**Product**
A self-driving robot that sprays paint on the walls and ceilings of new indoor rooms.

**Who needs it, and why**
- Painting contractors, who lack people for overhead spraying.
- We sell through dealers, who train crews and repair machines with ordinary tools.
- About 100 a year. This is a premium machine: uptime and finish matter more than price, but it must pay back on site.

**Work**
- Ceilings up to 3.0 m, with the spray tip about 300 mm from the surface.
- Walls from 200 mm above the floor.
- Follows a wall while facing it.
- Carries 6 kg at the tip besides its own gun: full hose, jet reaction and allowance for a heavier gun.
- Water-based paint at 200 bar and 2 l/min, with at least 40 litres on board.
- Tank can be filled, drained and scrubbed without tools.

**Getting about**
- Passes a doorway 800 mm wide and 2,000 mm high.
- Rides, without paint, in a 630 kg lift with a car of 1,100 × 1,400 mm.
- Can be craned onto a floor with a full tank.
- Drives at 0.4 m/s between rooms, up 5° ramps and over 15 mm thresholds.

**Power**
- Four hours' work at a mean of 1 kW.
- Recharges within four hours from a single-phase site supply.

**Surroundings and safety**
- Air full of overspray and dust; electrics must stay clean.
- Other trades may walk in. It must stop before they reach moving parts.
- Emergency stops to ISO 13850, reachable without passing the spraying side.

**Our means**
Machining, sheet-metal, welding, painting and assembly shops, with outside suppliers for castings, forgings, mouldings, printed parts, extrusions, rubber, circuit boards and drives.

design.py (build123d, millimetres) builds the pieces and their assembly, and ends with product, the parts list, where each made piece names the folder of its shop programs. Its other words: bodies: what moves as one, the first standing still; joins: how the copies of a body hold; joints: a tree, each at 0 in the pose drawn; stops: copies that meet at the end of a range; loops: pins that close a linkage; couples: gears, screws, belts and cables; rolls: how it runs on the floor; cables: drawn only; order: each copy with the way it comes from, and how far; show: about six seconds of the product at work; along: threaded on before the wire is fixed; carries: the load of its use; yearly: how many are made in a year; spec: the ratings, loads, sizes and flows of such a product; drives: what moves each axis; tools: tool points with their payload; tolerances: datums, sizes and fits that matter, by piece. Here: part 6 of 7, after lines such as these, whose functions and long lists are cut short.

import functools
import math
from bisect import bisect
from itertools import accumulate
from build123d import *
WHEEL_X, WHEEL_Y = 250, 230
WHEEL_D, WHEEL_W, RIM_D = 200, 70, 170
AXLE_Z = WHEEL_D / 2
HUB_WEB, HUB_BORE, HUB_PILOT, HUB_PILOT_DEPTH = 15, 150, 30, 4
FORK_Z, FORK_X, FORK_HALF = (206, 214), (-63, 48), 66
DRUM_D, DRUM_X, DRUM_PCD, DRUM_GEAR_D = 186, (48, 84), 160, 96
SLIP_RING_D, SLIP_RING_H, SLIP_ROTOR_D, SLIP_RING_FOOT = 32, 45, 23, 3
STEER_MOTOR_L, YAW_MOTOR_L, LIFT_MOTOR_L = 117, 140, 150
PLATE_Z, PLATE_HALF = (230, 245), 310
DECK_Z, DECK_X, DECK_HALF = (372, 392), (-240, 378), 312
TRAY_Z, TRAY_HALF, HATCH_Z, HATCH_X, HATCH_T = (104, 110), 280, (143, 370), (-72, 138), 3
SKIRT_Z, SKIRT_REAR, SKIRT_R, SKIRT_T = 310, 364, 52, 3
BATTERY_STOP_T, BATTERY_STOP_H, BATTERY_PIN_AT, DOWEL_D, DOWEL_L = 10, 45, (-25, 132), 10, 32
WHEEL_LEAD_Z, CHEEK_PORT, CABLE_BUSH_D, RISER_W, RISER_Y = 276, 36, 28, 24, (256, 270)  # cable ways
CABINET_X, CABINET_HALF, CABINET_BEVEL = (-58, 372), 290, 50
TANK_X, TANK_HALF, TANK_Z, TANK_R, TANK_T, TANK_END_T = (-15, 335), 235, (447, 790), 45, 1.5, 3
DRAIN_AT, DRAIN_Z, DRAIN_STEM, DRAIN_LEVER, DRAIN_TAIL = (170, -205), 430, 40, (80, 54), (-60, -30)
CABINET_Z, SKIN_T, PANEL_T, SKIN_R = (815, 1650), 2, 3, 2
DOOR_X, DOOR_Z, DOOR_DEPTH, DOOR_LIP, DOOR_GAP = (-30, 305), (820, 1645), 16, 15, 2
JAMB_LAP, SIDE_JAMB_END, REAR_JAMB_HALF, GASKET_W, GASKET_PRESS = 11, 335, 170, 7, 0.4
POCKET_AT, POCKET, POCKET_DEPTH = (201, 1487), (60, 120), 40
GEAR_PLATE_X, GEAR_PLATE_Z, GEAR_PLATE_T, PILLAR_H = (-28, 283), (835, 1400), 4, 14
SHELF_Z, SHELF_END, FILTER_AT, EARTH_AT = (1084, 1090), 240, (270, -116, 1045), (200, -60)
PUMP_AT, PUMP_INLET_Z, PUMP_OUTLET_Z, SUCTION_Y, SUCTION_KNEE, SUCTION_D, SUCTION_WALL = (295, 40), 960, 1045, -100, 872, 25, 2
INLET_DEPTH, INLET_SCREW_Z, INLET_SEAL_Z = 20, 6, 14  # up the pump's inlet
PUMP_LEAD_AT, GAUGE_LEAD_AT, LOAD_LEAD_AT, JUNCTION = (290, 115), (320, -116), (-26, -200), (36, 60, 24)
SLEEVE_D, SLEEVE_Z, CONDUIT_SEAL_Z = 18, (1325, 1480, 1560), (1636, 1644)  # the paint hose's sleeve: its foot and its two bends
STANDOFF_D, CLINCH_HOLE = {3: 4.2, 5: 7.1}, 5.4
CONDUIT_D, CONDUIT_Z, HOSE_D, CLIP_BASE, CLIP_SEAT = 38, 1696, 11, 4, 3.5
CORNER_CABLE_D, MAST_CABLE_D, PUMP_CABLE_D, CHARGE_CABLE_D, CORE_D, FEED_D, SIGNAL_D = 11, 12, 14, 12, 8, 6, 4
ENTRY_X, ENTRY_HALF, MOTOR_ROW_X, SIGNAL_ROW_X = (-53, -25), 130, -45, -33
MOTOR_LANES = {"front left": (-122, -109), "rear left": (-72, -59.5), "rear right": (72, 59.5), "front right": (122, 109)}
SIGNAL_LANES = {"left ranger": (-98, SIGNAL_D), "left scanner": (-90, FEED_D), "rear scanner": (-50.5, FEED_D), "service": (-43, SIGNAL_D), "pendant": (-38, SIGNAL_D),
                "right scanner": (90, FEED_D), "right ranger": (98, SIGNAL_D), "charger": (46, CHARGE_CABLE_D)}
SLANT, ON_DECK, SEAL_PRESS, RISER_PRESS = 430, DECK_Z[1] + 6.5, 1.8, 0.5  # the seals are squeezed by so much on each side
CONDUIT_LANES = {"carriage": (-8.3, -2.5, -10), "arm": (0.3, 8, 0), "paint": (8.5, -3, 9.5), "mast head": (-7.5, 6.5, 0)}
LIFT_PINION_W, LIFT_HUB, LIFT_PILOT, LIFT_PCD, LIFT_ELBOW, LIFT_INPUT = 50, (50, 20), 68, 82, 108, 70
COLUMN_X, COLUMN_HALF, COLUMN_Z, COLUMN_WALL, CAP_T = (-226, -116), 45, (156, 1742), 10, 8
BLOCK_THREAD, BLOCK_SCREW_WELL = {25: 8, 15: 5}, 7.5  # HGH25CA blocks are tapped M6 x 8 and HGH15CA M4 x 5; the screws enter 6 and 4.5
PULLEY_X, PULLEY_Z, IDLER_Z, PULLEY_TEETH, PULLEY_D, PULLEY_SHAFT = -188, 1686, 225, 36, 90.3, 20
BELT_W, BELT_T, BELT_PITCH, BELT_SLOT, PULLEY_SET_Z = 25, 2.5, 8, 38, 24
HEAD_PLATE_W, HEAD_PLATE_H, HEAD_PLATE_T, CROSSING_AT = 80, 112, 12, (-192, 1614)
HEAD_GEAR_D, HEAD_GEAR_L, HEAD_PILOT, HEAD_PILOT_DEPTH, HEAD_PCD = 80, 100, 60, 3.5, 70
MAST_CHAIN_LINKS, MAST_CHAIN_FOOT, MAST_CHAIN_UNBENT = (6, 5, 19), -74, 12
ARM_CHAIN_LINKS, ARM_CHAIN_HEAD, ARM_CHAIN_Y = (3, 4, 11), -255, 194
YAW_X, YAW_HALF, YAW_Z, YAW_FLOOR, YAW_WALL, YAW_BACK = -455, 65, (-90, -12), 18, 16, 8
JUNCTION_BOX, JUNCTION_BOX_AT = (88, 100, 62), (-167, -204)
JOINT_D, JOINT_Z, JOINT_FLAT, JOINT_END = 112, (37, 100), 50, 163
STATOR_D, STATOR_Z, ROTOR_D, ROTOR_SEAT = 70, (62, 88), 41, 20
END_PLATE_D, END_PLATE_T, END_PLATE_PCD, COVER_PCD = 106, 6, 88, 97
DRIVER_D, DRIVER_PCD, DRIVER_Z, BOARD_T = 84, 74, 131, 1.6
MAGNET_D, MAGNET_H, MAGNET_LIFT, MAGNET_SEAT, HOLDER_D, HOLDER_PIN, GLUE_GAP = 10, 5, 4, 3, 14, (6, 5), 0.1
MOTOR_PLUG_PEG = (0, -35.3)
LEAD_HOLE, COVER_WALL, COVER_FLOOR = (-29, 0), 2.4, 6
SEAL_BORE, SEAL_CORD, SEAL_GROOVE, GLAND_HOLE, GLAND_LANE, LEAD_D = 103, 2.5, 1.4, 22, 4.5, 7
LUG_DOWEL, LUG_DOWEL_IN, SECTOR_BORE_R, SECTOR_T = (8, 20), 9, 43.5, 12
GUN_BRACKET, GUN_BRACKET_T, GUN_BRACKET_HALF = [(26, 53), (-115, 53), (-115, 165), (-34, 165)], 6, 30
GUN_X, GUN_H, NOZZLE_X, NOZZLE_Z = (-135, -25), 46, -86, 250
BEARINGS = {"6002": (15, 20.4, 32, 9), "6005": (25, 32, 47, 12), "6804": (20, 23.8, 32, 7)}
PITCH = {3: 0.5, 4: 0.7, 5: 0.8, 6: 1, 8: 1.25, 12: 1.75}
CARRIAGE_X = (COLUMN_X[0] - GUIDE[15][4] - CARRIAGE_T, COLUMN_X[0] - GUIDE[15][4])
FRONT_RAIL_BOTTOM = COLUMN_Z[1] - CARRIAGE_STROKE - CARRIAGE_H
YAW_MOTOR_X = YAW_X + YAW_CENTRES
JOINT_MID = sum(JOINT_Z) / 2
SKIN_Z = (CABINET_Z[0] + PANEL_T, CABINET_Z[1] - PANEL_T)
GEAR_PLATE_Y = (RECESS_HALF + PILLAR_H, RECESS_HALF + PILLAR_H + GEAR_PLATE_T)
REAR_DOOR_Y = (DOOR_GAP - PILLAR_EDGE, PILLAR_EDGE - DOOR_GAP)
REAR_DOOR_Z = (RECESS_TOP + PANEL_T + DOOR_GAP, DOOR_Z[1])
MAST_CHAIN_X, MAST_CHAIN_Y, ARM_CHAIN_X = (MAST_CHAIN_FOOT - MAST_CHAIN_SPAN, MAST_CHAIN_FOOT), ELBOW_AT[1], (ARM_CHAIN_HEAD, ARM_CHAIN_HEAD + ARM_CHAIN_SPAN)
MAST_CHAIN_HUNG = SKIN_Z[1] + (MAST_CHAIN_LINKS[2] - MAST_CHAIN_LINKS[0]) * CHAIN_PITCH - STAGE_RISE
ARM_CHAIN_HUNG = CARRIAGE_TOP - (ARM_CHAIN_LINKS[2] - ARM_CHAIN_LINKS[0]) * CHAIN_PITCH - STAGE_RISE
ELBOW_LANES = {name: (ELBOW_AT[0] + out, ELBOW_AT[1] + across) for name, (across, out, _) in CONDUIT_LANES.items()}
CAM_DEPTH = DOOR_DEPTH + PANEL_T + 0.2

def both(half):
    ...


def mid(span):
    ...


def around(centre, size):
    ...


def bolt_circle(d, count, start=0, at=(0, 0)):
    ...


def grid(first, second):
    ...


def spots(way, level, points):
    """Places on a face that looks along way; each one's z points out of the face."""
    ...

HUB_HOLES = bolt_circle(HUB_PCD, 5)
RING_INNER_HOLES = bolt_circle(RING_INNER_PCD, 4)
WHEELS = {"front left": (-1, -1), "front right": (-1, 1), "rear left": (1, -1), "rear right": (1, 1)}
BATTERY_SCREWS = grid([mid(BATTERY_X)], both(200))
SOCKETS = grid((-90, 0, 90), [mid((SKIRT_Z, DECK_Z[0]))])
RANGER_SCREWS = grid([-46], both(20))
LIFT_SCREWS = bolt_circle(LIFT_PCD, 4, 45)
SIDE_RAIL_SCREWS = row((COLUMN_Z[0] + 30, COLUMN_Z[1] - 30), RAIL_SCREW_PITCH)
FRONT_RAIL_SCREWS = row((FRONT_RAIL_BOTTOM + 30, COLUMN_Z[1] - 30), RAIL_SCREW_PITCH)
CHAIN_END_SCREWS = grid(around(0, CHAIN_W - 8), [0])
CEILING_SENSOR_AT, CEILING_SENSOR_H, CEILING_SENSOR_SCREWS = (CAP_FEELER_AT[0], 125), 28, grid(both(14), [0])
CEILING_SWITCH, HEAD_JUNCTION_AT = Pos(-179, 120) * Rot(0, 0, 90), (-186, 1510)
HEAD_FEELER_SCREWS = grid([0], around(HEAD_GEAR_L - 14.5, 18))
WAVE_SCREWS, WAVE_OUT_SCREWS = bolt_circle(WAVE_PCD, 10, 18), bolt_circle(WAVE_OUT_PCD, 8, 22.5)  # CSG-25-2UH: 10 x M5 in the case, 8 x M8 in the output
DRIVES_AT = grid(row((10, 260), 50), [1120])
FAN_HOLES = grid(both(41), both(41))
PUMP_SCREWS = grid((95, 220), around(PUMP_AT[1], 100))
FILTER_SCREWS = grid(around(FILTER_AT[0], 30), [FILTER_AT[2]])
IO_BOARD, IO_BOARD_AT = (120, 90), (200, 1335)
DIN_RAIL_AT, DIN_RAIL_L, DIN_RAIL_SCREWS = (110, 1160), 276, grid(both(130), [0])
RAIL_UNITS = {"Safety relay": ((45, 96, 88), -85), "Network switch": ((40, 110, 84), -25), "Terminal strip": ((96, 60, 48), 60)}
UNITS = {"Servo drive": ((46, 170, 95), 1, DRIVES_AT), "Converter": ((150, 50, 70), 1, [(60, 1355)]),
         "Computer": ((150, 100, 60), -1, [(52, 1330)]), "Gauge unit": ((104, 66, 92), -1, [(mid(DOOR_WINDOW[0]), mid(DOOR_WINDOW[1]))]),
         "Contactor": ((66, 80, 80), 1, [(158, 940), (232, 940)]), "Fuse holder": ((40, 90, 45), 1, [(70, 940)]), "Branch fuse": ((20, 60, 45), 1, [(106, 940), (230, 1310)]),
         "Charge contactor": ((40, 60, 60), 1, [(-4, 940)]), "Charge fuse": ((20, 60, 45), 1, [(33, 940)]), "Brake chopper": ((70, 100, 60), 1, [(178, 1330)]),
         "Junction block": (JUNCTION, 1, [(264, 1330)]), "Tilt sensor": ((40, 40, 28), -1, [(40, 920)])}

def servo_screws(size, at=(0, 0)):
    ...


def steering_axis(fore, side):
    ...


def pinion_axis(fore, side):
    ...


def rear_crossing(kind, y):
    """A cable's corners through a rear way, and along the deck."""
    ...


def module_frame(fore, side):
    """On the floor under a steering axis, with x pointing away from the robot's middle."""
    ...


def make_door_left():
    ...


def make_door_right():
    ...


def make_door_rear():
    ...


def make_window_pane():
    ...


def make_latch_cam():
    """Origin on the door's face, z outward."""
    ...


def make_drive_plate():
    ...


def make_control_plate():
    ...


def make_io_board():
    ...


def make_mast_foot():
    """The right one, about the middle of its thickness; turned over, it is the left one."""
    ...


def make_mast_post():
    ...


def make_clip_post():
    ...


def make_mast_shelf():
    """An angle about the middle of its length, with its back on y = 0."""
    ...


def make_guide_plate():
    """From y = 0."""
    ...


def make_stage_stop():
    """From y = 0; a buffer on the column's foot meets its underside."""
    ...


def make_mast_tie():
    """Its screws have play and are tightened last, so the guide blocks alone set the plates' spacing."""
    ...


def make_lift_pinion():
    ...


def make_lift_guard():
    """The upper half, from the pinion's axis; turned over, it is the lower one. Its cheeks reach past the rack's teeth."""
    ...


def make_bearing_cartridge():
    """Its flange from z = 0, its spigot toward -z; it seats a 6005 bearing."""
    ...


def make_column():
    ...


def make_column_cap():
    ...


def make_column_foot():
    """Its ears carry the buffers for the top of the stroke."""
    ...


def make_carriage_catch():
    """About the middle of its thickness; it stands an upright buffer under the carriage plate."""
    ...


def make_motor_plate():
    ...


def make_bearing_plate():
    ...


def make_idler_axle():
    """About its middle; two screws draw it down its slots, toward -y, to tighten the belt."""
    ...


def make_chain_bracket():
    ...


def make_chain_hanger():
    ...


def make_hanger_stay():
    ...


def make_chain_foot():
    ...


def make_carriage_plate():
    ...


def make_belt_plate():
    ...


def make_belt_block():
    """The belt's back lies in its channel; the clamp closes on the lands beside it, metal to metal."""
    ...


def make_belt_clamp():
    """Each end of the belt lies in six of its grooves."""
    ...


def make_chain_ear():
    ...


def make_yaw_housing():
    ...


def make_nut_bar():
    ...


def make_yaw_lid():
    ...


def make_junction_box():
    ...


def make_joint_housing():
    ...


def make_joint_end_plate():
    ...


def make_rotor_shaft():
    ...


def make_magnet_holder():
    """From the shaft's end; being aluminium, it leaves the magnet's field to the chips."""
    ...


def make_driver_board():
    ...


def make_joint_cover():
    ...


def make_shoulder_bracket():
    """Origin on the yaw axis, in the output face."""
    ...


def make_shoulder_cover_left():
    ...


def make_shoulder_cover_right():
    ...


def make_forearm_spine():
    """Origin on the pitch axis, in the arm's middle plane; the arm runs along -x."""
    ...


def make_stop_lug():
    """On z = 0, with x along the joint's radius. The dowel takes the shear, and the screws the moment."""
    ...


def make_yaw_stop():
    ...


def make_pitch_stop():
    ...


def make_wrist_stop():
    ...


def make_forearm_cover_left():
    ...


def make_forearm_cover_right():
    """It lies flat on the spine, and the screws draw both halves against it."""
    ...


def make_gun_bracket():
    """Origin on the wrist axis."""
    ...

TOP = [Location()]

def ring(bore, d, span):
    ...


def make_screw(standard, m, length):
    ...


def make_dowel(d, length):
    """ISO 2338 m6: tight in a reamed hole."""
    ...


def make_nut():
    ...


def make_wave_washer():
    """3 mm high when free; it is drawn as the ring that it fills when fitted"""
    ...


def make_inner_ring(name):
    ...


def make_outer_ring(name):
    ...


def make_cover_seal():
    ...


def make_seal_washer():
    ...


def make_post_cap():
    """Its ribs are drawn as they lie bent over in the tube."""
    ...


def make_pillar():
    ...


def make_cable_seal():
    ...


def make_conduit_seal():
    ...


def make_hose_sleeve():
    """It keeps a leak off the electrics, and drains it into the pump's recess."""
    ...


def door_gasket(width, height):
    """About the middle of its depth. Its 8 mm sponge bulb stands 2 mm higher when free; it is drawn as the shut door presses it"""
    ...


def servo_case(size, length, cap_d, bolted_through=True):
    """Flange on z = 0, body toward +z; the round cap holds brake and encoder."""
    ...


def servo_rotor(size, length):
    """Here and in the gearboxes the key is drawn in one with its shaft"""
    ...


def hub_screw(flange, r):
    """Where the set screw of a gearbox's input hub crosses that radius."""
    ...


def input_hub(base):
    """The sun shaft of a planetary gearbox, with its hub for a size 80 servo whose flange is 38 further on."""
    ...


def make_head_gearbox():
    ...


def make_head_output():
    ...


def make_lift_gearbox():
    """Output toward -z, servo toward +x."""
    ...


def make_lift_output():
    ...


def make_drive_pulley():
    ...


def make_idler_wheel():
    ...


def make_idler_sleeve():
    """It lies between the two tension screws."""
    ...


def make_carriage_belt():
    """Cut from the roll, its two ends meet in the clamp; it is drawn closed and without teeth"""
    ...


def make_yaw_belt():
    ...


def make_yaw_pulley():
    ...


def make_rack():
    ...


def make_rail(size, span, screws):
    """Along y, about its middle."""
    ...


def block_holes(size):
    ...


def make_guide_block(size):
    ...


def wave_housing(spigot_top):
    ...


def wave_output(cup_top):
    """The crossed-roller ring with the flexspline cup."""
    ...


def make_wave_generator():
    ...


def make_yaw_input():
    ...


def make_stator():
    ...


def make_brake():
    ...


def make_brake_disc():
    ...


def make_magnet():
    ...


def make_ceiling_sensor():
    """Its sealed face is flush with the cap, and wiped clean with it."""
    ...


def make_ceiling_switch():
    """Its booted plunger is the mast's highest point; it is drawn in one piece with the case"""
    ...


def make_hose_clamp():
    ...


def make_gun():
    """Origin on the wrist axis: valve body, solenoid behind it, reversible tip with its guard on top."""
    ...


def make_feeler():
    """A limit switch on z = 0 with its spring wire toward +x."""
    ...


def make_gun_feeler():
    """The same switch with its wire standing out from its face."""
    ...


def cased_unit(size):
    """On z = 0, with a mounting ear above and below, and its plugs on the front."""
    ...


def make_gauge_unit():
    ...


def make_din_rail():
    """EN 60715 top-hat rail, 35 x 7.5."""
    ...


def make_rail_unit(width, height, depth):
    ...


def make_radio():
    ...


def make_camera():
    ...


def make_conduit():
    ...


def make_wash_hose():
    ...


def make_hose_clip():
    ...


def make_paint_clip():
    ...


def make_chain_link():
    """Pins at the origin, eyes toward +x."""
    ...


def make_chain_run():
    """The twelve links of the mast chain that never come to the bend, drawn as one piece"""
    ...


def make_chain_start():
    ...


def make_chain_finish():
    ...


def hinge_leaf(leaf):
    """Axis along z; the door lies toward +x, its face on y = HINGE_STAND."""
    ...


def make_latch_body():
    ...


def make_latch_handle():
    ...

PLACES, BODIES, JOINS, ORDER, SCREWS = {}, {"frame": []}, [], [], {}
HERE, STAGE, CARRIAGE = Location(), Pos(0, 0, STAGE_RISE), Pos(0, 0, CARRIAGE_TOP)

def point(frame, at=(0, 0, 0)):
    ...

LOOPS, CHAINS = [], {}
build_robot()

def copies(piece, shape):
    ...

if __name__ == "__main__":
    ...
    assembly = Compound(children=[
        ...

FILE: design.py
        *copies("Conduit seal", make_conduit_seal()),  # Conduit seal
        *copies("Hose sleeve", make_hose_sleeve()),  # Hose sleeve
        *copies("Radio", make_radio()),  # Radio
        *copies("Camera", make_camera()),  # Camera
        *copies("Mast foot", make_mast_foot()),  # Mast foot
        *copies("Mast post", make_mast_post()),  # Mast post
        *copies("Mast shelf", make_mast_shelf()),  # Mast shelf
        *copies("Post cap", make_post_cap()),  # Post cap
        *copies("Guide plate", make_guide_plate()),  # Guide plate
        *copies("Stage stop", make_stage_stop()),  # Stage stop
        *copies("Lift gearbox", make_lift_gearbox()),  # Lift gearbox
        *copies("Lift output", make_lift_output()),  # Lift output
        *copies("Lift input", input_hub(LIFT_INPUT - 38)),  # Lift input
        *copies("Servo 80", servo_case(80, LIFT_MOTOR_L, 78)),  # Servo 80
        *copies("Servo 80 rotor", servo_rotor(80, LIFT_MOTOR_L)),  # Servo 80 rotor
        *copies("Lift pinion", make_lift_pinion()),  # Lift pinion
        *copies("Column", make_column()),  # Column
        *copies("Rack", make_rack()),  # Rack
        *copies("Rail 25", make_rail(25, COLUMN_Z, SIDE_RAIL_SCREWS)),  # Rail 25
        *copies("Block 25", make_guide_block(25)),  # Block 25
        *copies("Rail 15", make_rail(15, (FRONT_RAIL_BOTTOM, COLUMN_Z[1]), FRONT_RAIL_SCREWS)),  # Rail 15
        *copies("Carriage catch", make_carriage_catch()),  # Carriage catch
        *copies("Carriage plate", make_carriage_plate()),  # Carriage plate
        *copies("Block 15", make_guide_block(15)),  # Block 15
        *copies("Yaw housing", make_yaw_housing()),  # Yaw housing
        *copies("Paint clip", make_paint_clip()),  # Paint clip
        *copies("Junction block", cased_unit(JUNCTION)),  # Junction block
        *copies("Junction box", make_junction_box()),  # Junction box
        *copies("Chain ear", make_chain_ear()),  # Chain ear
        *copies("Idler wheel", make_idler_wheel()),  # Idler wheel
        *copies("Idler sleeve", make_idler_sleeve()),  # Idler sleeve
        *copies("Idler axle", make_idler_axle()),  # Idler axle
        *copies("Drive pulley", make_drive_pulley()),  # Drive pulley
        *copies("Motor plate", make_motor_plate()),  # Motor plate
        *copies("Head gearbox", make_head_gearbox()),  # Head gearbox
        *copies("Head output", make_head_output()),  # Head output
        *copies("Head input", input_hub(HEAD_GEAR_L - 38)),  # Head input
        *copies("Bearing plate", make_bearing_plate()),  # Bearing plate
        *copies("Outer ring 6804", make_outer_ring("6804")),  # Outer ring 6804
        *copies("Inner ring 6804", make_inner_ring("6804")),  # Inner ring 6804
        *copies("Feeler", make_feeler()),  # Feeler
        *copies("Ceiling switch", make_ceiling_switch()),  # Ceiling switch
        *copies("Ceiling sensor", make_ceiling_sensor()),  # Ceiling sensor
        *copies("Belt clamp", make_belt_clamp()),  # Belt clamp
        *copies("Carriage belt", make_carriage_belt()),  # Carriage belt
        *copies("Belt block", make_belt_block()),  # Belt block
        *copies("Belt plate", make_belt_plate()),  # Belt plate
        *copies("Column foot", make_column_foot()),  # Column foot
        *copies("Column cap", make_column_cap()),  # Column cap
        *copies("Chain bracket", make_chain_bracket()),  # Chain bracket
        *copies("Lift guard", make_lift_guard()),  # Lift guard
        *copies("Clip post", make_clip_post()),  # Clip post
        *copies("Bearing cartridge", make_bearing_cartridge()),  # Bearing cartridge
        *copies("Mast tie", make_mast_tie()),  # Mast tie
        *copies("Chain hanger", make_chain_hanger()),  # Chain hanger
        *copies("Chain foot", make_chain_foot()),  # Chain foot
        *copies("Hanger stay", make_hanger_stay()),  # Hanger stay
        *copies("Yaw wave housing", wave_housing(42)),  # Yaw wave housing
        *copies("Yaw wave output", wave_output(41)),  # Yaw wave output
        *copies("Yaw wave input", make_yaw_input()),  # Yaw wave input
        *copies("Yaw pulley", make_yaw_pulley()),  # Yaw pulley
        *copies("Servo 60", servo_case(60, YAW_MOTOR_L, 58)),  # Servo 60
        *copies("Servo 60 rotor", servo_rotor(60, YAW_MOTOR_L)),  # Servo 60 rotor
        *copies("Nut bar", make_nut_bar()),  # Nut bar
        *copies("Yaw belt", make_yaw_belt()),  # Yaw belt
        *copies("Yaw lid", make_yaw_lid()),  # Yaw lid
        *copies("Shoulder bracket", make_shoulder_bracket()),  # Shoulder bracket
        *copies("Joint housing", make_joint_housing()),  # Joint housing
        *copies("Rotor shaft", make_rotor_shaft()),  # Rotor shaft
        *copies("Rotor", ring(ROTOR_SEAT, ROTOR_D, STATOR_Z)),  # Rotor
        *copies("Outer ring 6002", make_outer_ring("6002")),  # Outer ring 6002
        *copies("Inner ring 6002", make_inner_ring("6002")),  # Inner ring 6002
        *copies("Stator", make_stator()),  # Stator
        *copies("Wave washer", make_wave_washer()),  # Wave washer
        *copies("Joint end plate", make_joint_end_plate()),  # Joint end plate
        *copies("Brake", make_brake()),  # Brake
        *copies("Brake disc", make_brake_disc()),  # Brake disc
        *copies("Encoder magnet", make_magnet()),  # Encoder magnet
        *copies("Pillar M3", make_pillar()),  # Pillar M3
        *copies("Driver board", make_driver_board()),  # Driver board
        *copies("Cover seal", make_cover_seal()),  # Cover seal
        *copies("Joint cover", make_joint_cover()),  # Joint cover
        *copies("Cable seal", make_cable_seal()),  # Cable seal
        *copies("Seal washer", make_seal_washer()),  # Seal washer
        *copies("Wave housing", wave_housing(46)),  # Wave housing
        *copies("Wave output", wave_output(45)),  # Wave output
        *copies("Wave generator", make_wave_generator()),  # Wave generator
        *copies("Magnet holder", make_magnet_holder()),  # Magnet holder
        *copies("Stop lug", make_stop_lug()),  # Stop lug
        *copies("Yaw stop", make_yaw_stop()),  # Yaw stop
        *copies("Pitch stop", make_pitch_stop()),  # Pitch stop
        *copies("Wrist stop", make_wrist_stop()),  # Wrist stop
        *copies("Shoulder cover left", make_shoulder_cover_left()),  # Shoulder cover left
        *copies("Shoulder cover right", make_shoulder_cover_right()),  # Shoulder cover right
        *copies("Gun bracket", make_gun_bracket()),  # Gun bracket
        *copies("Spray gun", make_gun()),  # Spray gun
        *copies("Gun feeler", make_gun_feeler()),  # Gun feeler
        *copies("Forearm spine", make_forearm_spine()),  # Forearm spine
        *copies("Forearm cover right", make_forearm_cover_right()),  # Forearm cover right
        *copies("Forearm cover left", make_forearm_cover_left()),  # Forearm cover left
        *copies("Control plate", make_control_plate()),  # Control plate
        *copies("Computer", cased_unit(UNITS["Computer"][0])),  # Computer
        *copies("Gauge unit", make_gauge_unit()),  # Gauge unit
        *copies("Standoff M3", ring(3, STANDOFF_D[3], (0, 10))),  # Standoff M3
        *copies("IO board", make_io_board()),  # IO board
        *copies("DIN rail", make_din_rail()),  # DIN rail
        *copies("Safety relay", make_rail_unit(*RAIL_UNITS["Safety relay"][0])),  # Safety relay
        *copies("Network switch", make_rail_unit(*RAIL_UNITS["Network switch"][0])),  # Network switch
        *copies("Terminal strip", make_rail_unit(*RAIL_UNITS["Terminal strip"][0])),  # Terminal strip
        *copies("Drive plate", make_drive_plate()),  # Drive plate
        *copies("Servo drive", cased_unit(UNITS["Servo drive"][0])),  # Servo drive
        *copies("Converter", cased_unit(UNITS["Converter"][0])),  # Converter
        *copies("Contactor", cased_unit(UNITS["Contactor"][0])),  # Contactor
        *copies("Fuse holder", cased_unit(UNITS["Fuse holder"][0])),  # Fuse holder
        *copies("Branch fuse", cased_unit(UNITS["Branch fuse"][0])),  # Branch fuse
        *copies("Charge contactor", cased_unit(UNITS["Charge contactor"][0])),  # Charge contactor
        *copies("Charge fuse", cased_unit(UNITS["Charge fuse"][0])),  # Charge fuse
        *copies("Brake chopper", cased_unit(UNITS["Brake chopper"][0])),  # Brake chopper
        *copies("Tilt sensor", cased_unit(UNITS["Tilt sensor"][0])),  # Tilt sensor
        *copies("Chain start", make_chain_start()),  # Chain start
        *copies("Chain link", make_chain_link()),  # Chain link
        *copies("Chain run", make_chain_run()),  # Chain run
        *copies("Chain finish", make_chain_finish()),  # Chain finish
        *copies("Conduit", make_conduit()),  # Conduit
        *copies("Hose clip", make_hose_clip()),  # Hose clip
        *copies("Wash hose", make_wash_hose()),  # Wash hose
        *copies("Hose clamp", make_hose_clamp()),  # Hose clamp
        *copies("Door left", make_door_left()),  # Door left
        *copies("Window pane", make_window_pane()),  # Window pane
        *copies("Latch body", make_latch_body()),  # Latch body
        *copies("Latch handle", make_latch_handle()),  # Latch handle
        *copies("Latch cam", make_latch_cam()),  # Latch cam
        *copies("Hinge frame leaf", hinge_leaf(-1)),  # Hinge frame leaf
        *copies("Hinge door leaf", hinge_leaf(1)),  # Hinge door leaf
        *copies("Door right", make_door_right()),  # Door right
        *copies("Door rear", make_door_rear()),  # Door rear
        *copies("Side gasket", door_gasket(DOOR_X, DOOR_Z)),  # Side gasket
        *copies("Rear gasket", door_gasket(REAR_DOOR_Y, REAR_DOOR_Z)),  # Rear gasket
        *copies("Dowel 10x32", make_dowel(DOWEL_D, DOWEL_L)),  # Dowel 10x32
        *copies("Dowel 8x20", make_dowel(*LUG_DOWEL)),  # Dowel 8x20
        *copies("Nut M4", make_nut()),  # Nut M4
        *copies("Button screw M3x6", make_screw("ISO7380", 3, 6)),  # Button screw M3x6
        *copies("Button screw M4x6", make_screw("ISO7380", 4, 6)),  # Button screw M4x6
        *copies("Button screw M4x8", make_screw("ISO7380", 4, 8)),  # Button screw M4x8
        *copies("Button screw M4x10", make_screw("ISO7380", 4, 10)),  # Button screw M4x10
        *copies("Button screw M4x20", make_screw("ISO7380", 4, 20)),  # Button screw M4x20
        *copies("Button screw M5x6", make_screw("ISO7380", 5, 6)),  # Button screw M5x6
        *copies("Button screw M5x10", make_screw("ISO7380", 5, 10)),  # Button screw M5x10
        *copies("Button screw M5x16", make_screw("ISO7380", 5, 16)),  # Button screw M5x16
        *copies("Stainless screw M5x16", make_screw("ISO7380", 5, 16)),  # Stainless screw M5x16
        *copies("Button screw M6x12", make_screw("ISO7380", 6, 12)),  # Button screw M6x12
        *copies("Button screw M6x16", make_screw("ISO7380", 6, 16)),  # Button screw M6x16
        *copies("Cap screw M3x20", make_screw("ISO4762", 3, 20)),  # Cap screw M3x20
        *copies("Cap screw M4x10", make_screw("ISO4762", 4, 10)),  # Cap screw M4x10
        *copies("Cap screw M4x12", make_screw("ISO4762", 4, 12)),  # Cap screw M4x12
        *copies("Cap screw M4x20", make_screw("ISO4762", 4, 20)),  # Cap screw M4x20
        *copies("Cap screw M4x25", make_screw("ISO4762", 4, 25)),  # Cap screw M4x25
        *copies("Cap screw M4x35", make_screw("ISO4762", 4, 35)),  # Cap screw M4x35
        *copies("Cap screw M4x60", make_screw("ISO4762", 4, 60)),  # Cap screw M4x60
        *copies("Cap screw M5x16", make_screw("ISO4762", 5, 16)),  # Cap screw M5x16
        *copies("Cap screw M5x20", make_screw("ISO4762", 5, 20)),  # Cap screw M5x20
        *copies("Cap screw M5x30", make_screw("ISO4762", 5, 30)),  # Cap screw M5x30
        *copies("Cap screw M5x35", make_screw("ISO4762", 5, 35)),  # Cap screw M5x35
        *copies("Cap screw M5x50", make_screw("ISO4762", 5, 50)),  # Cap screw M5x50
        *copies("Cap screw M5x55", make_screw("ISO4762", 5, 55)),  # Cap screw M5x55
        *copies("Cap screw M6x12", make_screw("ISO4762", 6, 12)),  # Cap screw M6x12
        *copies("Cap screw M6x16", make_screw("ISO4762", 6, 16)),  # Cap screw M6x16
        *copies("Cap screw M6x18", make_screw("ISO4762", 6, 18)),  # Cap screw M6x18
        *copies("Cap screw M6x20", make_screw("ISO4762", 6, 20)),  # Cap screw M6x20
        *copies("Cap screw M6x25", make_screw("ISO4762", 6, 25)),  # Cap screw M6x25
        *copies("Cap screw M6x30", make_screw("ISO4762", 6, 30)),  # Cap screw M6x30
        *copies("Cap screw M6x35", make_screw("ISO4762", 6, 35)),  # Cap screw M6x35
        *copies("Cap screw M6x90", make_screw("ISO4762", 6, 90)),  # Cap screw M6x90
        *copies("Cap screw M8x12", make_screw("ISO4762", 8, 12)),  # Cap screw M8x12
        *copies("Cap screw M8x16", make_screw("ISO4762", 8, 16)),  # Cap screw M8x16
        *copies("Cap screw M8x20", make_screw("ISO4762", 8, 20)),  # Cap screw M8x20
        *copies("Cap screw M8x30", make_screw("ISO4762", 8, 30)),  # Cap screw M8x30
        *copies("Cap screw M12x25", make_screw("ISO4762", 12, 25)),  # Cap screw M12x25
        *copies("Flush screw M3x8", make_screw("ISO10642", 3, 8)),  # Flush screw M3x8
        *copies("Flush screw M4x45", make_screw("ISO10642", 4, 45)),  # Flush screw M4x45
        *copies("Flush screw M5x20", make_screw("ISO10642", 5, 20)),  # Flush screw M5x20
        *copies("Flush screw M5x25", make_screw("ISO10642", 5, 25)),  # Flush screw M5x25
        *copies("Flush screw M6x20", make_screw("ISO10642", 6, 20)),  # Flush screw M6x20
        *copies("Flush screw M8x25", make_screw("ISO10642", 8, 25)),  # Flush screw M8x25
        *copies("Flush screw M8x35", make_screw("ISO10642", 8, 35)),  # Flush screw M8x35
        *copies("Set screw M5x6", make_screw("ISO4026", 5, 6)),  # Set screw M5x6
        *copies("Set screw M6x8", make_screw("ISO4026", 6, 8)),  # Set screw M6x8
        *copies("Set screw M8x10", make_screw("ISO4026", 8, 10)),  # Set screw M8x10
        *copies("Tapping screw 4.2x25", make_screw("TAPPING", 4.2, 25)),  # Tapping screw 4.2x25
    ])


# ======== The product

RED, GREY, DARK, PALE = "#b8344f paint", "#74787b paint", "#4c5054 paint", "#9a9d9e paint"
S235, DC01, AL, STAINLESS = "mild steel S235", "steel DC01", "aluminium 6061-T6", "stainless steel 304"
MADE = [
    (S235, GREY, "Fork top, Fork leg, Mudguard, Front plate left, Front plate right, Rocker plate, Rocker lug, Deck"),
    (S235, DARK, "Battery tray, Battery stop, Scanner shelf, Bulkhead, Column rest, Front cheek left, Front cheek right, Rear cheek, Rear wall, Rear skirt, Battery door"),
    (S235, RED, "Bay rim, Bay post, Bay front, Bay gate, Bay side, Bay side right, Cable trunk, Pump shelf, Pocket wall, Mast foot, Mast post, Clip post, Mast shelf"),
    (DC01, RED, "Cabinet floor, Cabinet front, Niche wall, Niche plate, Pillar left, Pillar right, Pocket back, Recess back, Recess side, Recess ceiling, Side jamb, Rear jamb, Roof, "
                "Door left, Door right, Door rear"),
    (S235, "zinc steel", "Bearing leg, Pin keeper, Latch cam, Column cap, Column foot, Belt plate, Belt clamp, Nut bar, Chain bracket, Hanger stay, Chain foot, Chain ear, "
                         "Gun bracket, Drive plate, Control plate, Carriage catch, Stop lug, Yaw stop, Pitch stop, Wrist stop"),
    ("steel C45", "blackened steel", "Steering pinion, Lift pinion, Rocker pin, Idler axle"),
    ("steel C45", "steel", "Rotor shaft"),
    (STAINLESS, "stainless steel", "Tank bottom, Tank wall, Tank top, Tank lid, Lid spigot, Suction tube, Leg shim"),
    ("aluminium 6063-T6", "aluminium", "Column, Chain hanger"),
    (AL, "aluminium", "Wheel hub, Guide plate, Stage stop, Mast tie, Bearing cartridge, Motor plate, Bearing plate, Carriage plate, Belt block, Yaw housing, Yaw lid, "
                      "Joint housing, Joint end plate, Magnet holder, Shoulder bracket, Forearm spine"),
    ("PA12", "#8d908f plastic", "Sensor box, Sensor box right, Junction box, Pinion guard, Lift guard, Joint cover, Shoulder cover left, Shoulder cover right, Forearm cover left, Forearm cover right"),
    ("acrylic", "clear", "Window pane"),
    ("FR4", "green plastic", "IO board, Driver board"),
]


def threads(places, m, depth, male=False, pitch=None):
    return [{"male": male, "d": m, "pitch": pitch or PITCH[m], "from": point(place), "to": point(place, (0, 0, -depth))} for place in places]


def bought(name, finish, grams, tapped=(), material="steel"):
    return {"bought": name, "finish": finish, "material": material, "grams": grams, **({"threads": list(tapped)} if tapped else {})}


BLACK, PANEL_THREAD = "black plastic", threads(TOP, 22, 14, True, 1.5)
TYRE = "press-on antistatic polyurethane tyre 200 x 70 x 170, on a steel band"
WHEEL_DRIVE = "wheel servo motor 48 V 400 W, planetary 50:1, with brake and encoder"
STEER_DRIVE = "flat servo gearmotor 48 V 200 W, planetary 24:1, with multi-turn absolute encoder"
SLEWING_RING = "crossed-roller slewing ring, sealed, 76 outer teeth module 2"
SERVO_80 = "servo motor 48 V 750 W, with brake and multi-turn absolute encoder"
SERVO_60 = "servo motor 48 V 400 W, with built-in driver, brake and multi-turn absolute encoder"
HEAD_GEAR, LIFT_GEAR = "planetary gearbox size 80, 25:1, long shaft", "right-angle planetary gearbox size 90, 50:1, long shaft"
WAVE, YAW_WAVE = "strain wave reducer CSG-25-100-2UH", "strain wave reducer size 25, 100:1, with input shaft"
FRAMELESS, BRAKE, IDLER = "frameless motor 70 x 26, 48 V 1.3 N m", "spring-applied brake 24 V 8 W 1.5 N m", "idler pulley HTD 8M 36 teeth, on sealed bearings"
HINGE, LATCH, CHAIN = "screw-on hinge 54 mm with 110 degree stop", "quarter-turn handle latch with detent", "cable chain 28 x 56, pitch 50"
PUMP = "airless piston pump 48 V 1100 W, 230 bar at most, 2.5 l/min at most"
SLIP_RING, VALVE = "capsule slip ring, 3 x 30 A and 10 x 2 A", "weld-on angle ball valve DN15, with hose tail"
BOUGHT = {
    "Wheel motor": bought(WHEEL_DRIVE, PALE, 6800), "Wheel flange": bought(WHEEL_DRIVE, "steel", 1100, threads(spots("-z", HUB_WEB - WHEEL_W / 2, HUB_HOLES), 6, 12)),
    "Tyre": bought(TYRE, "#a8923a plastic", 550, material="TPU"), "Tyre band": bought(TYRE, "steel", 1200),
    "Slip ring": bought(SLIP_RING, "aluminium", 70, material=AL), "Slip ring rotor": bought(SLIP_RING, BLACK, 50, material="PBT-GF30"),
    "Grommet": bought("membrane grommet for a 24 mm hole", "black rubber", 2, material="rubber EPDM"), "Riser sleeve": bought("cable duct 24 x 14", BLACK, 32, material="PVC"),
    **{f"Deck seal {name}": bought("split cable sealing block for a way of 46 x 46 x 20, IP65", "black rubber", 40, material="rubber EPDM") for name in WHEELS},
    "Riser seal": bought("sealing sleeve for a 24 x 14 duct", "black rubber", 4, material="rubber EPDM"), "Cable bush": bought("push-in cable bush for a 28 mm hole", BLACK, 3, material="PA6"),
    "Cable entry": bought("split snap-in cable entry strip IP54", "black rubber", 100, material="rubber EPDM"),
    "Conduit seal": bought("split sealing insert for conduit NW 36, four holes", "black rubber", 14, material="rubber EPDM"),
    "Hose sleeve": bought("burst sleeve 13 x 18 for high-pressure hose", "black rubber", 65, material="rubber EPDM"),
    **{piece: bought("door seal 7 x 16 with a hollow sponge bulb, cut from the roll", "black rubber", grams, material="rubber EPDM") for piece, grams in (("Side gasket", 125), ("Rear gasket", 62))},
    "Roof bush": bought("push-in cable bush 20 x 36", BLACK, 1, material="PA6"),
    "Cable seal": bought("split sealing grommet for a 22 mm hole and two cables of 7 mm", "black rubber", 3, material="rubber EPDM"),
    "Seal washer": bought("sealing washer 4 x 7.5 x 1", "white plastic", 0.1, material="PA6"), "Paint clip": bought("hose clip 11 mm", "#55585a plastic", 3, material="PA6"),
    "Slewing gear": bought(SLEWING_RING, "blackened steel", 1100), "Slewing hub": bought(SLEWING_RING, "steel", 950, threads(spots("+z", PLATE_Z[0], RING_INNER_HOLES), 8, 14)),
    "Steering motor": bought(STEER_DRIVE, "black paint", 1700, threads(spots("-z", 0, servo_screws(60)), 5, 10)), "Steering shaft": bought(STEER_DRIVE, "steel", 400),
    "Buffer": bought("polyurethane buffer 25 x 12 with M6 stud", "black rubber", 15, threads(TOP, 6, 8, True), "TPU"),
    "Bush": bought("flanged bronze bush 20 x 25 x 20", "bronze", 38, material="sintered bronze"),
    "Socket": bought("touch-proof charging socket IP67 with cap, 2 poles 60 V 40 A and pilot pair", PALE, 60, PANEL_THREAD),
    "Pendant socket": bought("M12 panel socket, A-coded, 8 poles, IP67 with cap", PALE, 45, PANEL_THREAD),
    "Service socket": bought("RJ45 panel socket IP67 with cap", PALE, 40, PANEL_THREAD), "Panel nut": bought("lock nut M22 x 1.5", "zinc steel", 12, threads([Pos(0, 0, 6)], 22, 6, pitch=1.5)),
    "Ranger": bought("flat laser ranging sensor, Ethernet with PoE class 1, 3 W", BLACK, 180, threads(spots("-z", 0, RANGER_SCREWS), 4, 12), "ABS"),
    "Scanner": bought("multi-layer laser scanner 270 degrees 24 V 5 W, with two protective-field outputs and Ethernet", BLACK, 190, material="PC"),
    "Ceiling switch": bought("plunger limit switch 24 V, IP67, positive opening, 17 mm of overtravel", GREY, 80),
    "Ceiling sensor": bought("ultrasonic distance switch 24 V, IP67, set to 150 mm", BLACK, 45, material="ABS"), "Tilt sensor": bought("two-axis tilt switch 24 V", BLACK, 70, material="PA6"),
    "Eye bolt": bought("eye bolt DIN 580 M12", "zinc steel", 180, threads(TOP, 12, 20, True)),
    "Battery": bought("LiFePO4 battery 51.2 V 100 Ah, IP65, with protection board, 125 A fuse and thermistor", "#2b3440 paint", 45000, threads(spots("-z", TRAY_Z[1], BATTERY_SCREWS), 6, 12)),
    "Load cell": bought("load cell 50 kg, 10 V", "stainless steel", 230, threads(TOP, 8, 14, True) + threads([Pos(0, 0, TANK_Z[0] - DECK_Z[1])], 6, 12)),
    "Drain valve": bought(VALVE, "stainless steel", 230, material=STAINLESS), "Drain ball": bought(VALVE, "stainless steel", 40, threads(spots("-y", -DRAIN_STEM, [(0, 0)]), 4, 8), STAINLESS),
    "Drain lever": bought("ball valve lever 80 mm, for a 7 mm square", "stainless steel", 48, material=STAINLESS),
    "Hose clamp": bought("worm-drive hose clamp 20 to 32 mm", "stainless steel", 18, material=STAINLESS),
    "Strainer": bought("inlet strainer 16 mesh with a 25 mm hose tail", "stainless steel", 60, material=STAINLESS),
    "Suction hose": bought("fabric-reinforced suction hose 25 x 32", "black rubber", 130, material="rubber EPDM"),
    "Suction clamp": bought("worm-drive hose clamp 25 to 40 mm", "stainless steel", 20, material=STAINLESS),
    "Suction grommet": bought("split grommet for a 44 mm hole and a 32 mm hose", "black rubber", 12, material="rubber EPDM"),
    "Lid gasket": bought("self-adhesive seal 7 x 3 of soft semi-closed EPDM foam, cut from the roll", "black rubber", 4, material="foam"),
    "Lid handle": bought("bow handle 80 mm", "stainless steel", 90, threads(spots("-z", 0, grid([0], both(40))), 5, 10), STAINLESS),
    "Pump": bought(PUMP, "#56677d paint", 19000, threads(spots("-z", SHELF_Z[1], PUMP_SCREWS), 8, 13)
                   + threads(spots("+x", PUMP_AT[0] + 21, [(PUMP_AT[1], PUMP_INLET_Z + INLET_SCREW_Z)]), 6, 8.5)),
    "Inlet seal": bought(PUMP, "black rubber", 1, material="rubber EPDM"),
    "Paint filter": bought("manifold filter 60 mesh with prime and relief valve and pressure sensor", "stainless steel", 1600, threads(spots("-y", 0, FILTER_SCREWS), 6, 11), STAINLESS),
    "Spray gun": bought("automatic airless gun, solenoid 24 V 12 W, with reversible tip and guard", PALE, 1300, material=STAINLESS),
    "Fan": bought("fan 92 mm 24 V 4 W, with finger guard", BLACK, 110, threads(spots("-z", 0, FAN_HOLES), 4, 25), "PBT-GF30"),
    "Air filter": bought("filter cassette 92 mm with G4 mat, IP54", BLACK, 35, material="PA6"),
    "Stop button": bought("emergency stop switch, two channels, 24 V 3 A", "red plastic", 70, PANEL_THREAD, "PC"),
    "Key switch": bought("key switch 60 V 16 A", "chrome", 80, PANEL_THREAD), "Lamp": bought("LED signal lamp 24 V 2 W", "#35d98a plastic", 90, PANEL_THREAD, "PC"),
    "Elbow": bought("flanged conduit elbow NW 36", "#55585a plastic", 90, material="PA6"), "Conduit": bought("corrugated conduit NW 36", "#55585a plastic", 45, material="PA6"),
    "Wash hose": bought("corrugated drain hose 28 mm", "#8d908f plastic", 150, material="rubber EPDM"), "Hose clip": bought("hose clip 28 mm", "#55585a plastic", 12, material="PA6"),
    "Radio": bought("wireless access point, PoE class 2, 6 W", "#8d908f plastic", 420, material="ASA"), "Camera": bought("camera on stalk, PoE class 1, 3 W", "#55585a plastic", 140, material="ASA"),
    "Post cap": bought("ribbed tube plug 35 x 35", "#b8344f plastic", 8, material="LDPE"),
    "Servo 80": bought(SERVO_80, GREY, 2700), "Servo 80 rotor": bought(SERVO_80, "steel", 800),
    "Servo 60": bought(SERVO_60, "black paint", 1400), "Servo 60 rotor": bought(SERVO_60, "steel", 400),
    "Head gearbox": bought(HEAD_GEAR, PALE, 1700, threads(spots("-z", 0, bolt_circle(HEAD_PCD, 4, 45)), 6, 12) + threads(spots("+z", HEAD_GEAR_L, servo_screws(80)), 6, 14)
                           + threads(spots("+y", 41, HEAD_FEELER_SCREWS), 4, 5)),
    "Head output": bought(HEAD_GEAR, "steel", 850), "Head input": bought(HEAD_GEAR, "steel", 170, threads(hub_screw(HEAD_GEAR_L, 17), 5, 7.5)),
    "Lift gearbox": bought(LIFT_GEAR, PALE, 4200, threads(spots("-z", 0, LIFT_SCREWS), 6, 12) + threads(spots("+x", LIFT_INPUT, servo_screws(80, (0, LIFT_ELBOW))), 6, 14)),
    "Lift output": bought(LIFT_GEAR, "steel", 2200), "Lift input": bought(LIFT_GEAR, "steel", 170, threads(hub_screw(LIFT_INPUT, 17), 5, 7.5)),
    "Rack": bought("rack module 5, 60 x 25, hardened, cut and drilled to order", "#a6a8a8 paint", 13000),
    "Rail 25": bought("linear guide HGH25", "steel", 5090), "Block 25": bought("linear guide HGH25", "steel", 510, threads(block_holes(25), 6, BLOCK_THREAD[25])),
    "Rail 15": bought("linear guide HGH15", "steel", 2060), "Block 15": bought("linear guide HGH15", "steel", 180, threads(block_holes(15), 4, BLOCK_THREAD[15])),
    "Drive pulley": bought("keyed timing pulley HTD 8M 36 teeth", "aluminium", 480, threads(spots("+y", 18, [(0, PULLEY_SET_Z)]), 6, 8), AL),
    "Idler wheel": bought(IDLER, "aluminium", 420, material=AL), "Idler sleeve": bought(IDLER, "steel", 260),
    "Carriage belt": bought("open-ended timing belt HTD 8M x 25, steel cords", "black rubber", 480, material="rubber"),
    "Yaw belt": bought("timing belt HTD 375-5M-15", "black rubber", 25, material="rubber"),
    "Yaw pulley": bought("timing pulley HTD 5M 20 teeth", "aluminium", 45, threads(spots("+y", 13, [(0, 16)]), 5, 6), AL),
    "Wave housing": bought(WAVE, "steel", 830), "Wave output": bought(WAVE, "steel", 530, threads(spots("-z", 0, WAVE_OUT_SCREWS), 8, 12)), "Wave generator": bought(WAVE, "steel", 140),
    "Yaw wave housing": bought(YAW_WAVE, "steel", 830), "Yaw wave output": bought(YAW_WAVE, "steel", 530, threads(spots("-z", 0, WAVE_OUT_SCREWS), 8, 12)),
    "Yaw wave input": bought(YAW_WAVE, "steel", 200),
    "Stator": bought(FRAMELESS, "copper", 430), "Rotor": bought(FRAMELESS, "steel", 180), "Brake": bought(BRAKE, "blackened steel", 150), "Brake disc": bought(BRAKE, "steel", 25),
    "Wave washer": bought("bearing preload wave washer for a 32 mm bore, 3 mm free, 60 N at 1.5 mm", "steel", 1),

    "Pillar M3": bought("hexagon pillar M3 x 25, male and female", "brass", 5, threads(TOP, 3, 5, True) + threads([Pos(0, 0, DRIVER_Z - JOINT_Z[1] - END_PLATE_T)], 3, 8), "brass C360"),
    "Feeler": bought("whisker limit switch 24 V", GREY, 70), "Gun feeler": bought("whisker limit switch 24 V, upright", GREY, 70),
    "Chain link": bought(CHAIN, "#55585a plastic", 42, material="PA6"), "Chain run": bought(CHAIN, "#55585a plastic", 42 * MAST_CHAIN_UNBENT, material="PA6"),
    **{end: bought(CHAIN, "#55585a plastic", 35, threads(spots("-x", 0, CHAIN_END_SCREWS), 5, 14), "PA6") for end in ("Chain start", "Chain finish")},
    "Hinge frame leaf": bought(HINGE, RED, 40), "Hinge door leaf": bought(HINGE, RED, 35),
    "Latch body": bought(LATCH, PALE, 130, PANEL_THREAD, "zinc"),
    "Latch handle": bought(LATCH, PALE, 90, threads(spots("-z", 0.2 - CAM_DEPTH - PANEL_T, [(0, 0)]), 6, 13), "zinc"),
    "Servo drive": bought("two-axis servo drive 48 V 2 x 30 A, 60 A peak, with CAN, brake outputs and safe torque off", "#30343a paint", 950),
    "Converter": bought("DC converter 48 V to 24 V 350 W", "aluminium", 700), "Computer": bought("fanless computer 24 V 30 W", "#30343a paint", 1300),
    "Gauge unit": bought("display of paint pressure and charge, 24 V", "#30343a paint", 500), "Contactor": bought("DC contactor 80 V 150 A, coil 24 V, with precharge", BLACK, 600),
    "Fuse holder": bought("fuse holder with fuse 80 V 100 A", BLACK, 160), "Branch fuse": bought("fuse holder with fuse 80 V 16 A", BLACK, 50),
    "Junction block": bought("M12 junction block 63 V 16 A", "#d8b21e plastic", 120),
    "Charge contactor": bought("two-pole DC contactor 80 V 50 A, coil 12 V", BLACK, 220), "Charge fuse": bought("fuse holder with fuse 80 V 40 A", BLACK, 60),
    "Brake chopper": bought("brake chopper 60 V with resistor, 100 W, 1500 W for 2 s", "aluminium", 550),
    "DIN rail": bought("top-hat rail 35 x 7.5", "zinc steel", 90),
    "Safety relay": bought("configurable two-channel safety relay 24 V, with delayed outputs and Ethernet, rail clip", "#d8b21e plastic", 280, material="PA6"),
    "Network switch": bought("PoE Ethernet switch, 24 V in, 10 ports, 8 of them IEEE 802.3af, 60 W budget, rail clip", "#30343a paint", 480), "Terminal strip": bought("terminal strip with a 4 A fuse in each branch, rail clip", "#8d908f plastic", 380, material="PA6"),
    "Standoff M3": {"bought": "STANDOFF M3x10"}, "Standoff M5": {"bought": f"STANDOFF M5x{PILLAR_H}"},
    "Encoder magnet": bought(f"encoder magnet {MAGNET_D} x {MAGNET_H}, NdFeB N42SH, diametrally magnetised", "chrome", 3),
    "Clinch nut": {"bought": "CLINCH M4"}, "Cover seal": {"bought": f"ORING {SEAL_BORE}x{SEAL_CORD}"},
    "Dowel 10x32": {"bought": f"ISO2338 {DOWEL_D}x{DOWEL_L}"}, "Dowel 8x20": {"bought": "ISO2338 {}x{}".format(*LUG_DOWEL)}, "Nut M4": {"bought": "ISO4032 M4"},
    **{f"{which} ring {name}": {"bought": f"BEARING {name}"} for which in ("Inner", "Outer") for name in BEARINGS},
    **{piece: {"bought": f"{standard} {piece.split()[-1]}"} for piece, (standard, _, _) in SCREWS.items()},
}
BOUGHT["Stainless screw M5x16"] |= {"material": STAINLESS, "finish": "stainless steel"}  # A2: their heads are inside the tank

POWER, PLUS, SIGNAL, SAFETY, PAINT = "black rubber", "red rubber", "grey rubber", "yellow rubber", "#7d8a96 rubber"
PLUG_Y, IO_Y = GEAR_PLATE_Y[1] + UNITS["Servo drive"][0][2] - 1, -GEAR_PLATE_Y[1] - 16
LOW_PLUG, HIGH_PLUG, OVER_PLATES = DRIVES_AT[0][1] - 66, DRIVES_AT[0][1] + 66, GEAR_PLATE_Z[1] + 12
IO_BOTTOM, IO_TOP = around(IO_BOARD_AT[1], IO_BOARD[1])
DRIVE_X, BUTTON_END, BUTTON_Z = [x for x, _ in DRIVES_AT], CABINET_X[1] - SKIN_T - POCKET_DEPTH - 32, POCKET_AT[1] + 10
PLUG_HALF, ROW_Z, ROW_Y, FRONT_AISLE, KEY_X = 0.3 * UNITS["Servo drive"][0][0], UNITS["Contactor"][2][0][1], GEAR_PLATE_Y[1] + UNITS["Contactor"][0][2] - 4, -42, BUTTON_END + 8
RAIL_FOOT, DOOR_LANE, FAN_LANE = DIN_RAIL_AT[1] - 48, CABINET_HALF - 12, PLUG_Y - 8
HINGE_LANE, DOOR_TIE_X, DOOR_TURN, DOOR_BOW = -10, 6, 30, 260  # a door's lead turns back beside the hinge, and is tied again so far up
JAMB_TIE = (DOOR_X[0] + JAMB_LAP, CABINET_HALF - DOOR_DEPTH - PANEL_T - SIGNAL_D)
FOREARM_LOOP = [(-100, 56, 0), (-230, 56, 0)]  # the arm's cable lies loose in the forearm, and this loop takes up its twist


def cable(d, finish, *runs, bend=0):
    """Each run is (body, frame, corners), with a bend radius if it has its own, and is tied to that body; between two runs the cable hangs free."""
    through = []
    for body, frame, corners, *own_bend in runs:
        at = [Vector(point(frame, corner)) for corner in corners]
        ways = [(b - a).normalized() for a, b in zip(at, at[1:])]
        marks = [(at[0], ways[0])]
        for corner, before, after in zip(at[1:], ways, ways[1:]):
            leg = max(3 * d, bend, *own_bend) * math.tan(math.radians(before.get_angle(after)) / 2)
            marks += [(corner - before * leg, before), (corner + after * leg, after)]
        for place, way in marks + [(at[-1], ways[-1])]:
            if not through or (place - Vector(through[-1][1])).length > 2:
                through.append([body, [round(v, 2) for v in place], [round(v, 3) for v in way]])
    return {"d": d, "finish": finish, "through": through}


def fixed(*corners):
    return ("frame", HERE, corners)


def lead(*corners, d=SIGNAL_D, finish=SIGNAL):
    return cable(d, finish, fixed(*corners))


def core(finish, *corners, d=CORE_D):
    return lead(*corners, d=d, finish=finish)


def drive_links(z, **kind):
    """From each drive to the next."""
    return [lead((x + PLUG_HALF, PLUG_Y, z), (on - PLUG_HALF, PLUG_Y, z), **kind) for x, on in zip(DRIVE_X, DRIVE_X[1:])]


def corner_cables(k, name):
    """The wheel motor's power and signal leads to its slip ring, and the wheel and steering cables from there to the two channels of the drive k."""
    fore, side = WHEELS[name]
    (axis_x, axis_y), (motor_x, motor_y), (wheel_y, steering_y) = steering_axis(fore, side), pinion_axis(fore, side), MOTOR_LANES[name]

    def to_drive(y):
        channel = y == max(MOTOR_LANES[name])
        level, x = LOW_PLUG - 69 - 15 * (2 * k + channel), DRIVE_X[k] + 14 * channel - 7
        climb = [(MOTOR_ROW_X, PLUG_Y, level), (x, PLUG_Y, level + 45)] if k < 3 else [(MOTOR_ROW_X, FAN_LANE, level), (x, FAN_LANE, level + 45), (x, PLUG_Y, LOW_PLUG - 30)]
        return [(MOTOR_ROW_X, y, ON_DECK if fore > 0 else MOTOR_ROW_X + SLANT), (MOTOR_ROW_X, y, level), *climb, (x, PLUG_Y, LOW_PLUG)]

    pigtails = [cable(d, finish, (f"{name} fork", module_frame(fore, side), [(mid(DRUM_X), y, AXLE_Z + DRUM_D / 2 - 4), (mid(DRUM_X), y, mid(FORK_Z)), (-3, y, mid(FORK_Z)), (-3, y, PLATE_Z[0] + 2)]))
                for y, d, finish in ((3.7, LEAD_D, POWER), (-3.7, FEED_D, SIGNAL))]
    z, plug_z = WHEEL_LEAD_Z, PLATE_Z[1] + 57
    wheel = [(axis_x - fore * SLIP_RING_D / 2, axis_y, z), (fore * 126, axis_y, z)]
    steering = [(motor_x, motor_y - side * 38, plug_z), (motor_x, steering_y, plug_z)]
    if fore < 0:
        runs = [[fixed(*wheel, (-126, wheel_y, SLANT - 126), *to_drive(wheel_y))], [fixed(*steering, (-95, steering_y, SLANT - 95), *to_drive(steering_y))]]
    else:
        runs = [[("rocker", HERE, [*wheel, (126, side * 180, z)]), fixed((126, side * 110, z), *rear_crossing("wheel", wheel_y)[:2], *to_drive(wheel_y))],
                [("rocker", HERE, [steering[0], (motor_x, side * 135, plug_z)]), fixed((motor_x, side * 95, plug_z), *rear_crossing("steering", steering_y)[:2], *to_drive(steering_y))]]
    return pigtails + [cable(CORNER_CABLE_D, POWER, *run) for run in runs]


def to_rail(name, unit, x, *start):
    """From the base up the trunk, and round the control plate into a unit on the top-hat rail."""
    (lane, d), level, height = SIGNAL_LANES[name], 1000 + 9 * list(SIGNAL_LANES).index(name), RAIL_UNITS[unit][0][1]
    y = {"Safety relay": -220, "Network switch": -212}[unit]
    return lead(*start, (SIGNAL_ROW_X, lane, level), (SIGNAL_ROW_X, y, level), (x, y, level), (x, y, DIN_RAIL_AT[1] - height / 2), d=d)


def from_sensor_box(name, z, *start):
    """Through the cheek beside the wheel's cable, and up through a front way; start is given for +y."""
    lane = SIGNAL_LANES[name][0]
    corners = [*start, (-100, WHEEL_Y, z), (-100, abs(lane), z), (-100, abs(lane), SLANT - 100), (SIGNAL_ROW_X, abs(lane), SLANT + SIGNAL_ROW_X)]
    return [(x, math.copysign(y, lane), up) for x, y, up in corners]


def from_skirt(name, y, *start):
    """From a socket, or another start, through a bush in the rear wall, up through a rear way and along the deck."""
    lane, z = SIGNAL_LANES[name][0], SOCKETS[0][1]
    return [*(start or [(SKIRT_REAR - 32, y, z)]), (218, y, z), (192, lane, z), *rear_crossing("signal", lane)[:2], (SIGNAL_ROW_X, lane, ON_DECK)]


def module_leads(body, frame):
    """From the stator and the brake, round the rim of the driver board into its plugs."""
    low, high, rim = DRIVER_Z - 18, DRIVER_Z + 5, DRIVER_D / 2 + 8
    return [cable(3, POWER, (body, frame, [(*LEAD_HOLE, STATOR_Z[1] + 2), (*LEAD_HOLE, low), (-19, -24, low), (0, -rim, low), (0, -rim, high), (0, MOTOR_PLUG_PEG[1], high)])),
            cable(2, SIGNAL, (body, frame, [(-22, 8, low + 3), (-rim, 2, low + 3), (-rim, 2, high - 1), (-37, 0, high - 1)]))]


def in_chain(name, y, layer=0):
    return [(body, pin, [(18, y, -layer), (length - 18, y, -layer)]) for body, pin, length in CHAINS[name]]


def to_mast_head(name, *start, layer=0):
    """Out of the roof, along the conduit and through the mast chain."""
    (x, y), (_, out, in_link) = ELBOW_LANES[name], CONDUIT_LANES[name]
    out = layer or min(out, 5)
    z, foot = CONDUIT_Z + out, MAST_CHAIN_X[1] - out
    return [(*fixed(*start, (x, y, SLEEVE_Z[2]), (x, y, z), (foot, y, z), (foot, y, SKIN_Z[1] - 20)), 33), *in_chain("mast chain", in_link, layer)]


def to_carriage(name, rise, x, arm_across):
    """From the mast chain across the column, between the belt's runs, and through the arm chain."""
    head, y, foot, z = MAST_CHAIN_X[0], MAST_CHAIN_Y + CONDUIT_LANES[name][2], ARM_CHAIN_Y + arm_across, CROSSING_AT[1]
    return [("stage", STAGE, [(head, y, MAST_CHAIN_HUNG - 20), (head, y, z + rise), (head, -175, z + rise), (x, -100, z), (x, foot, z), (x, foot, ARM_CHAIN_HUNG + 220),
                              (ARM_CHAIN_X[1], foot, ARM_CHAIN_HUNG + 60), (ARM_CHAIN_X[1], foot, ARM_CHAIN_HUNG - 20)]), *in_chain("arm chain", arm_across)]


def on_stage(*corners):
    return ("stage", STAGE, corners)


def on_door(*corners):
    return ("right door", HERE, corners)


def door_lead(finish, start, aisle, *on):
    """From the right door, and along the cabinet's front to aisle. Between door and jamb it hangs along the hinge in a slack bow, which the open door draws out."""
    low = start[-1][2]
    tied, top = low + DOOR_TURN, low + DOOR_TURN + DOOR_BOW
    return cable(SIGNAL_D, finish, on_door(*start, (HINGE_LANE, DOOR_LANE, low), (HINGE_LANE, DOOR_LANE, tied), (DOOR_TIE_X, DOOR_LANE, tied)),
                 fixed((*JAMB_TIE, top), (aisle[0], JAMB_TIE[1], top), (*aisle, top), *on))


def on_carriage(*corners):
    return ("carriage", CARRIAGE, corners)


# Rails, all wiring:
#   Pack, 51.2 V, 100 A: battery, main fuse and two contactors in series, on cores of 16 mm2.
#   Charging, 35 A for 3 hours on cores of 6 mm2: socket, charge contactor, 40 A fuse, pack. The charger's pilot feeds the coil, so socket and cable are dead without it.
#   Drive rail, 48 V, 80 A: contactors to the six drives and the brake chopper, which holds it under 60 V; and by a 16 A fuse through both chains to the arm.
#   Control rail, 24 V, 14 A: 16 A fuse, key switch, converter, terminal strip with 4 A a branch; it feeds computer, switch, relay, scanners, gauge unit and IO board.
#   PoE, 48 V from the switch, 15 W of its 60: radio, camera and both rangers, each over its own Ethernet lead. The switch then takes 0.9 A from its branch.
#   Static: the paint hose has a wire from gun to pump, the pump an earth lead to the cabinet, and the tyres conduct to the floor.
# Motors, each with its encoder and brake in one hybrid cable:
#   Drives 1 to 4: wheel, by its slip ring, and steering of one corner each, 10 A, limited to 30 A peak. Drive 5: stage and carriage, 20 A, 50 A peak. Drive 6: pump, 27 A.
#   Yaw servo: its built-in driver. Pitch and wrist: a driver board each, 12 A peak, with the brake output, the encoder and a battery-backed turn counter.
#   CAN runs from the computer through all six drives to the junction block on the drive plate, where it joins the arm's 48 V.
#   The bus has 120 ohms at each end: on the IO board, and on the wrist's driver board, whose jumper is shut.
#   The arm cable carries both from one joint to the next, by the junction block on the carriage; the wrist's board also works the gun valve and reads the two gun feelers, which are in series.
# Inputs and outputs:
#   IO board: lamp, fan, prime valve, pressure sensor, load cells. Switch: computer, rangers, camera, radio, service socket, safety relay, and the three scanners, whose Ethernet branches off at the relay.
#   Drive 5: the ceiling sensor slows the stage; the plunger switch and the two mast feelers, normally closed, open its upper limit input, which stops it at 5 m/s2.
#   Safety relay: two stop buttons, pendant socket, tilt sensor and three scanners, which see all round, find floor edges with their lowest layer, and give the map its scans.
#   The front scanners' fields cross before the mast and enclose the arm's room: nobody reaches the column or the carriage without stopping them.
#   On a stop the drives ramp down, the base at 0.8 m/s2, under the 1.15 that lifts a wheel; with the mast raised it drives at 0.15 m/s at most.
#   After 0.7 s the relay opens safe torque off on all six drives and drops both contactors, each on its own channel; the brakes of wheels, mast and arm then close.
YAW_PLUG, JUNCTION_AT, PORT_Y, LOOP_Y = (YAW_MOTOR_X, 38, YAW_Z[0] - 72), (CARRIAGE_X[0] - 12, JUNCTION_BOX_AT[0] + JUNCTION[0] / 2), JOINT_MID - JOINT_END + 8, JOINT_MID - JOINT_END - 24
(CONTROL_FUSE, ARM_FUSE), FUSE_Y, CLIP_RISE = UNITS["Branch fuse"][2], GEAR_PLATE_Y[1] + UNITS["Branch fuse"][0][2], CLIP_BASE + HOSE_D / 2
GUN_Z, CELL_Z, HEAD_PLUG_Z = GUN_BRACKET[2][1] + (GUN_BRACKET_T + GUN_H) / 2, DECK_Z[1] + 18, PULLEY_Z - 46.5
(FIRST_X, SECOND_X), (MAIN_X,), (CHARGE_X,), (CHOPPER_X,) = ([x for x, _ in UNITS[piece][2]] for piece in ("Contactor", "Fuse holder", "Charge contactor", "Brake chopper"))
HEAD_PORTS, HEAD_PORT_Y, UNDER_CAP = around(HEAD_JUNCTION_AT[1], 0.6 * JUNCTION[1]), COLUMN_HALF + JUNCTION[2], COLUMN_Z[1] - CEILING_SENSOR_H
JUNCTION_IN, JUNCTION_OUT = JUNCTION_BOX_AT[1] - 8, JUNCTION_BOX_AT[1] - 19
ARM_BLOCK, CARRIAGE_LANE = UNITS["Junction block"][2][0], MAST_CHAIN_Y + CONDUIT_LANES["carriage"][2]
CABLES = [
    # Base
    *(line for k, name in enumerate(MOTOR_LANES) for line in corner_cables(k, name)),
    *(to_rail(name, "Safety relay", x, *from_sensor_box(name, 267, (-295, 262, 267), (-245, 262, 267), (-212, WHEEL_Y, 267))) for name, x in (("left scanner", 42), ("right scanner", 12))),
    *(to_rail(name, "Network switch", x, *from_sensor_box(name, 288, (-280, 185, 260), (-258, 185, 260), (-258, 185, 298), (-255, WHEEL_Y, 298), (-212, WHEEL_Y, 288)))
      for name, x in (("left ranger", 95), ("right ranger", 75))),
    to_rail("rear scanner", "Safety relay", 32, *from_skirt("rear scanner", -97, (285, -122, SOCKETS[0][1]), (285, -97, SOCKETS[0][1]))),
    to_rail("service", "Network switch", 85, *from_skirt("service", SOCKETS[0][0] + 6)), to_rail("pendant", "Safety relay", 22, *from_skirt("pendant", SOCKETS[1][0])),
    # Supply
    core(PLUS, (-6, 263, 331), (-33, 263, 331), (-33, 263, 848), (20, 208, 848), (MAIN_X, 208, 848), (MAIN_X, 208, ROW_Z - 35)),
    core(POWER, (-6, 263, 318), (-42, 263, 318), (-42, 263, 860), (20, ROW_Y, 860), (FIRST_X + 10, ROW_Y, 860), (FIRST_X + 10, ROW_Y, ROW_Z - 31)),
    core(PLUS, (MAIN_X, 208, ROW_Z + 35), (MAIN_X, 208, 1012), (FIRST_X - 10, ROW_Y, 1012), (FIRST_X - 10, ROW_Y, ROW_Z + 31)),
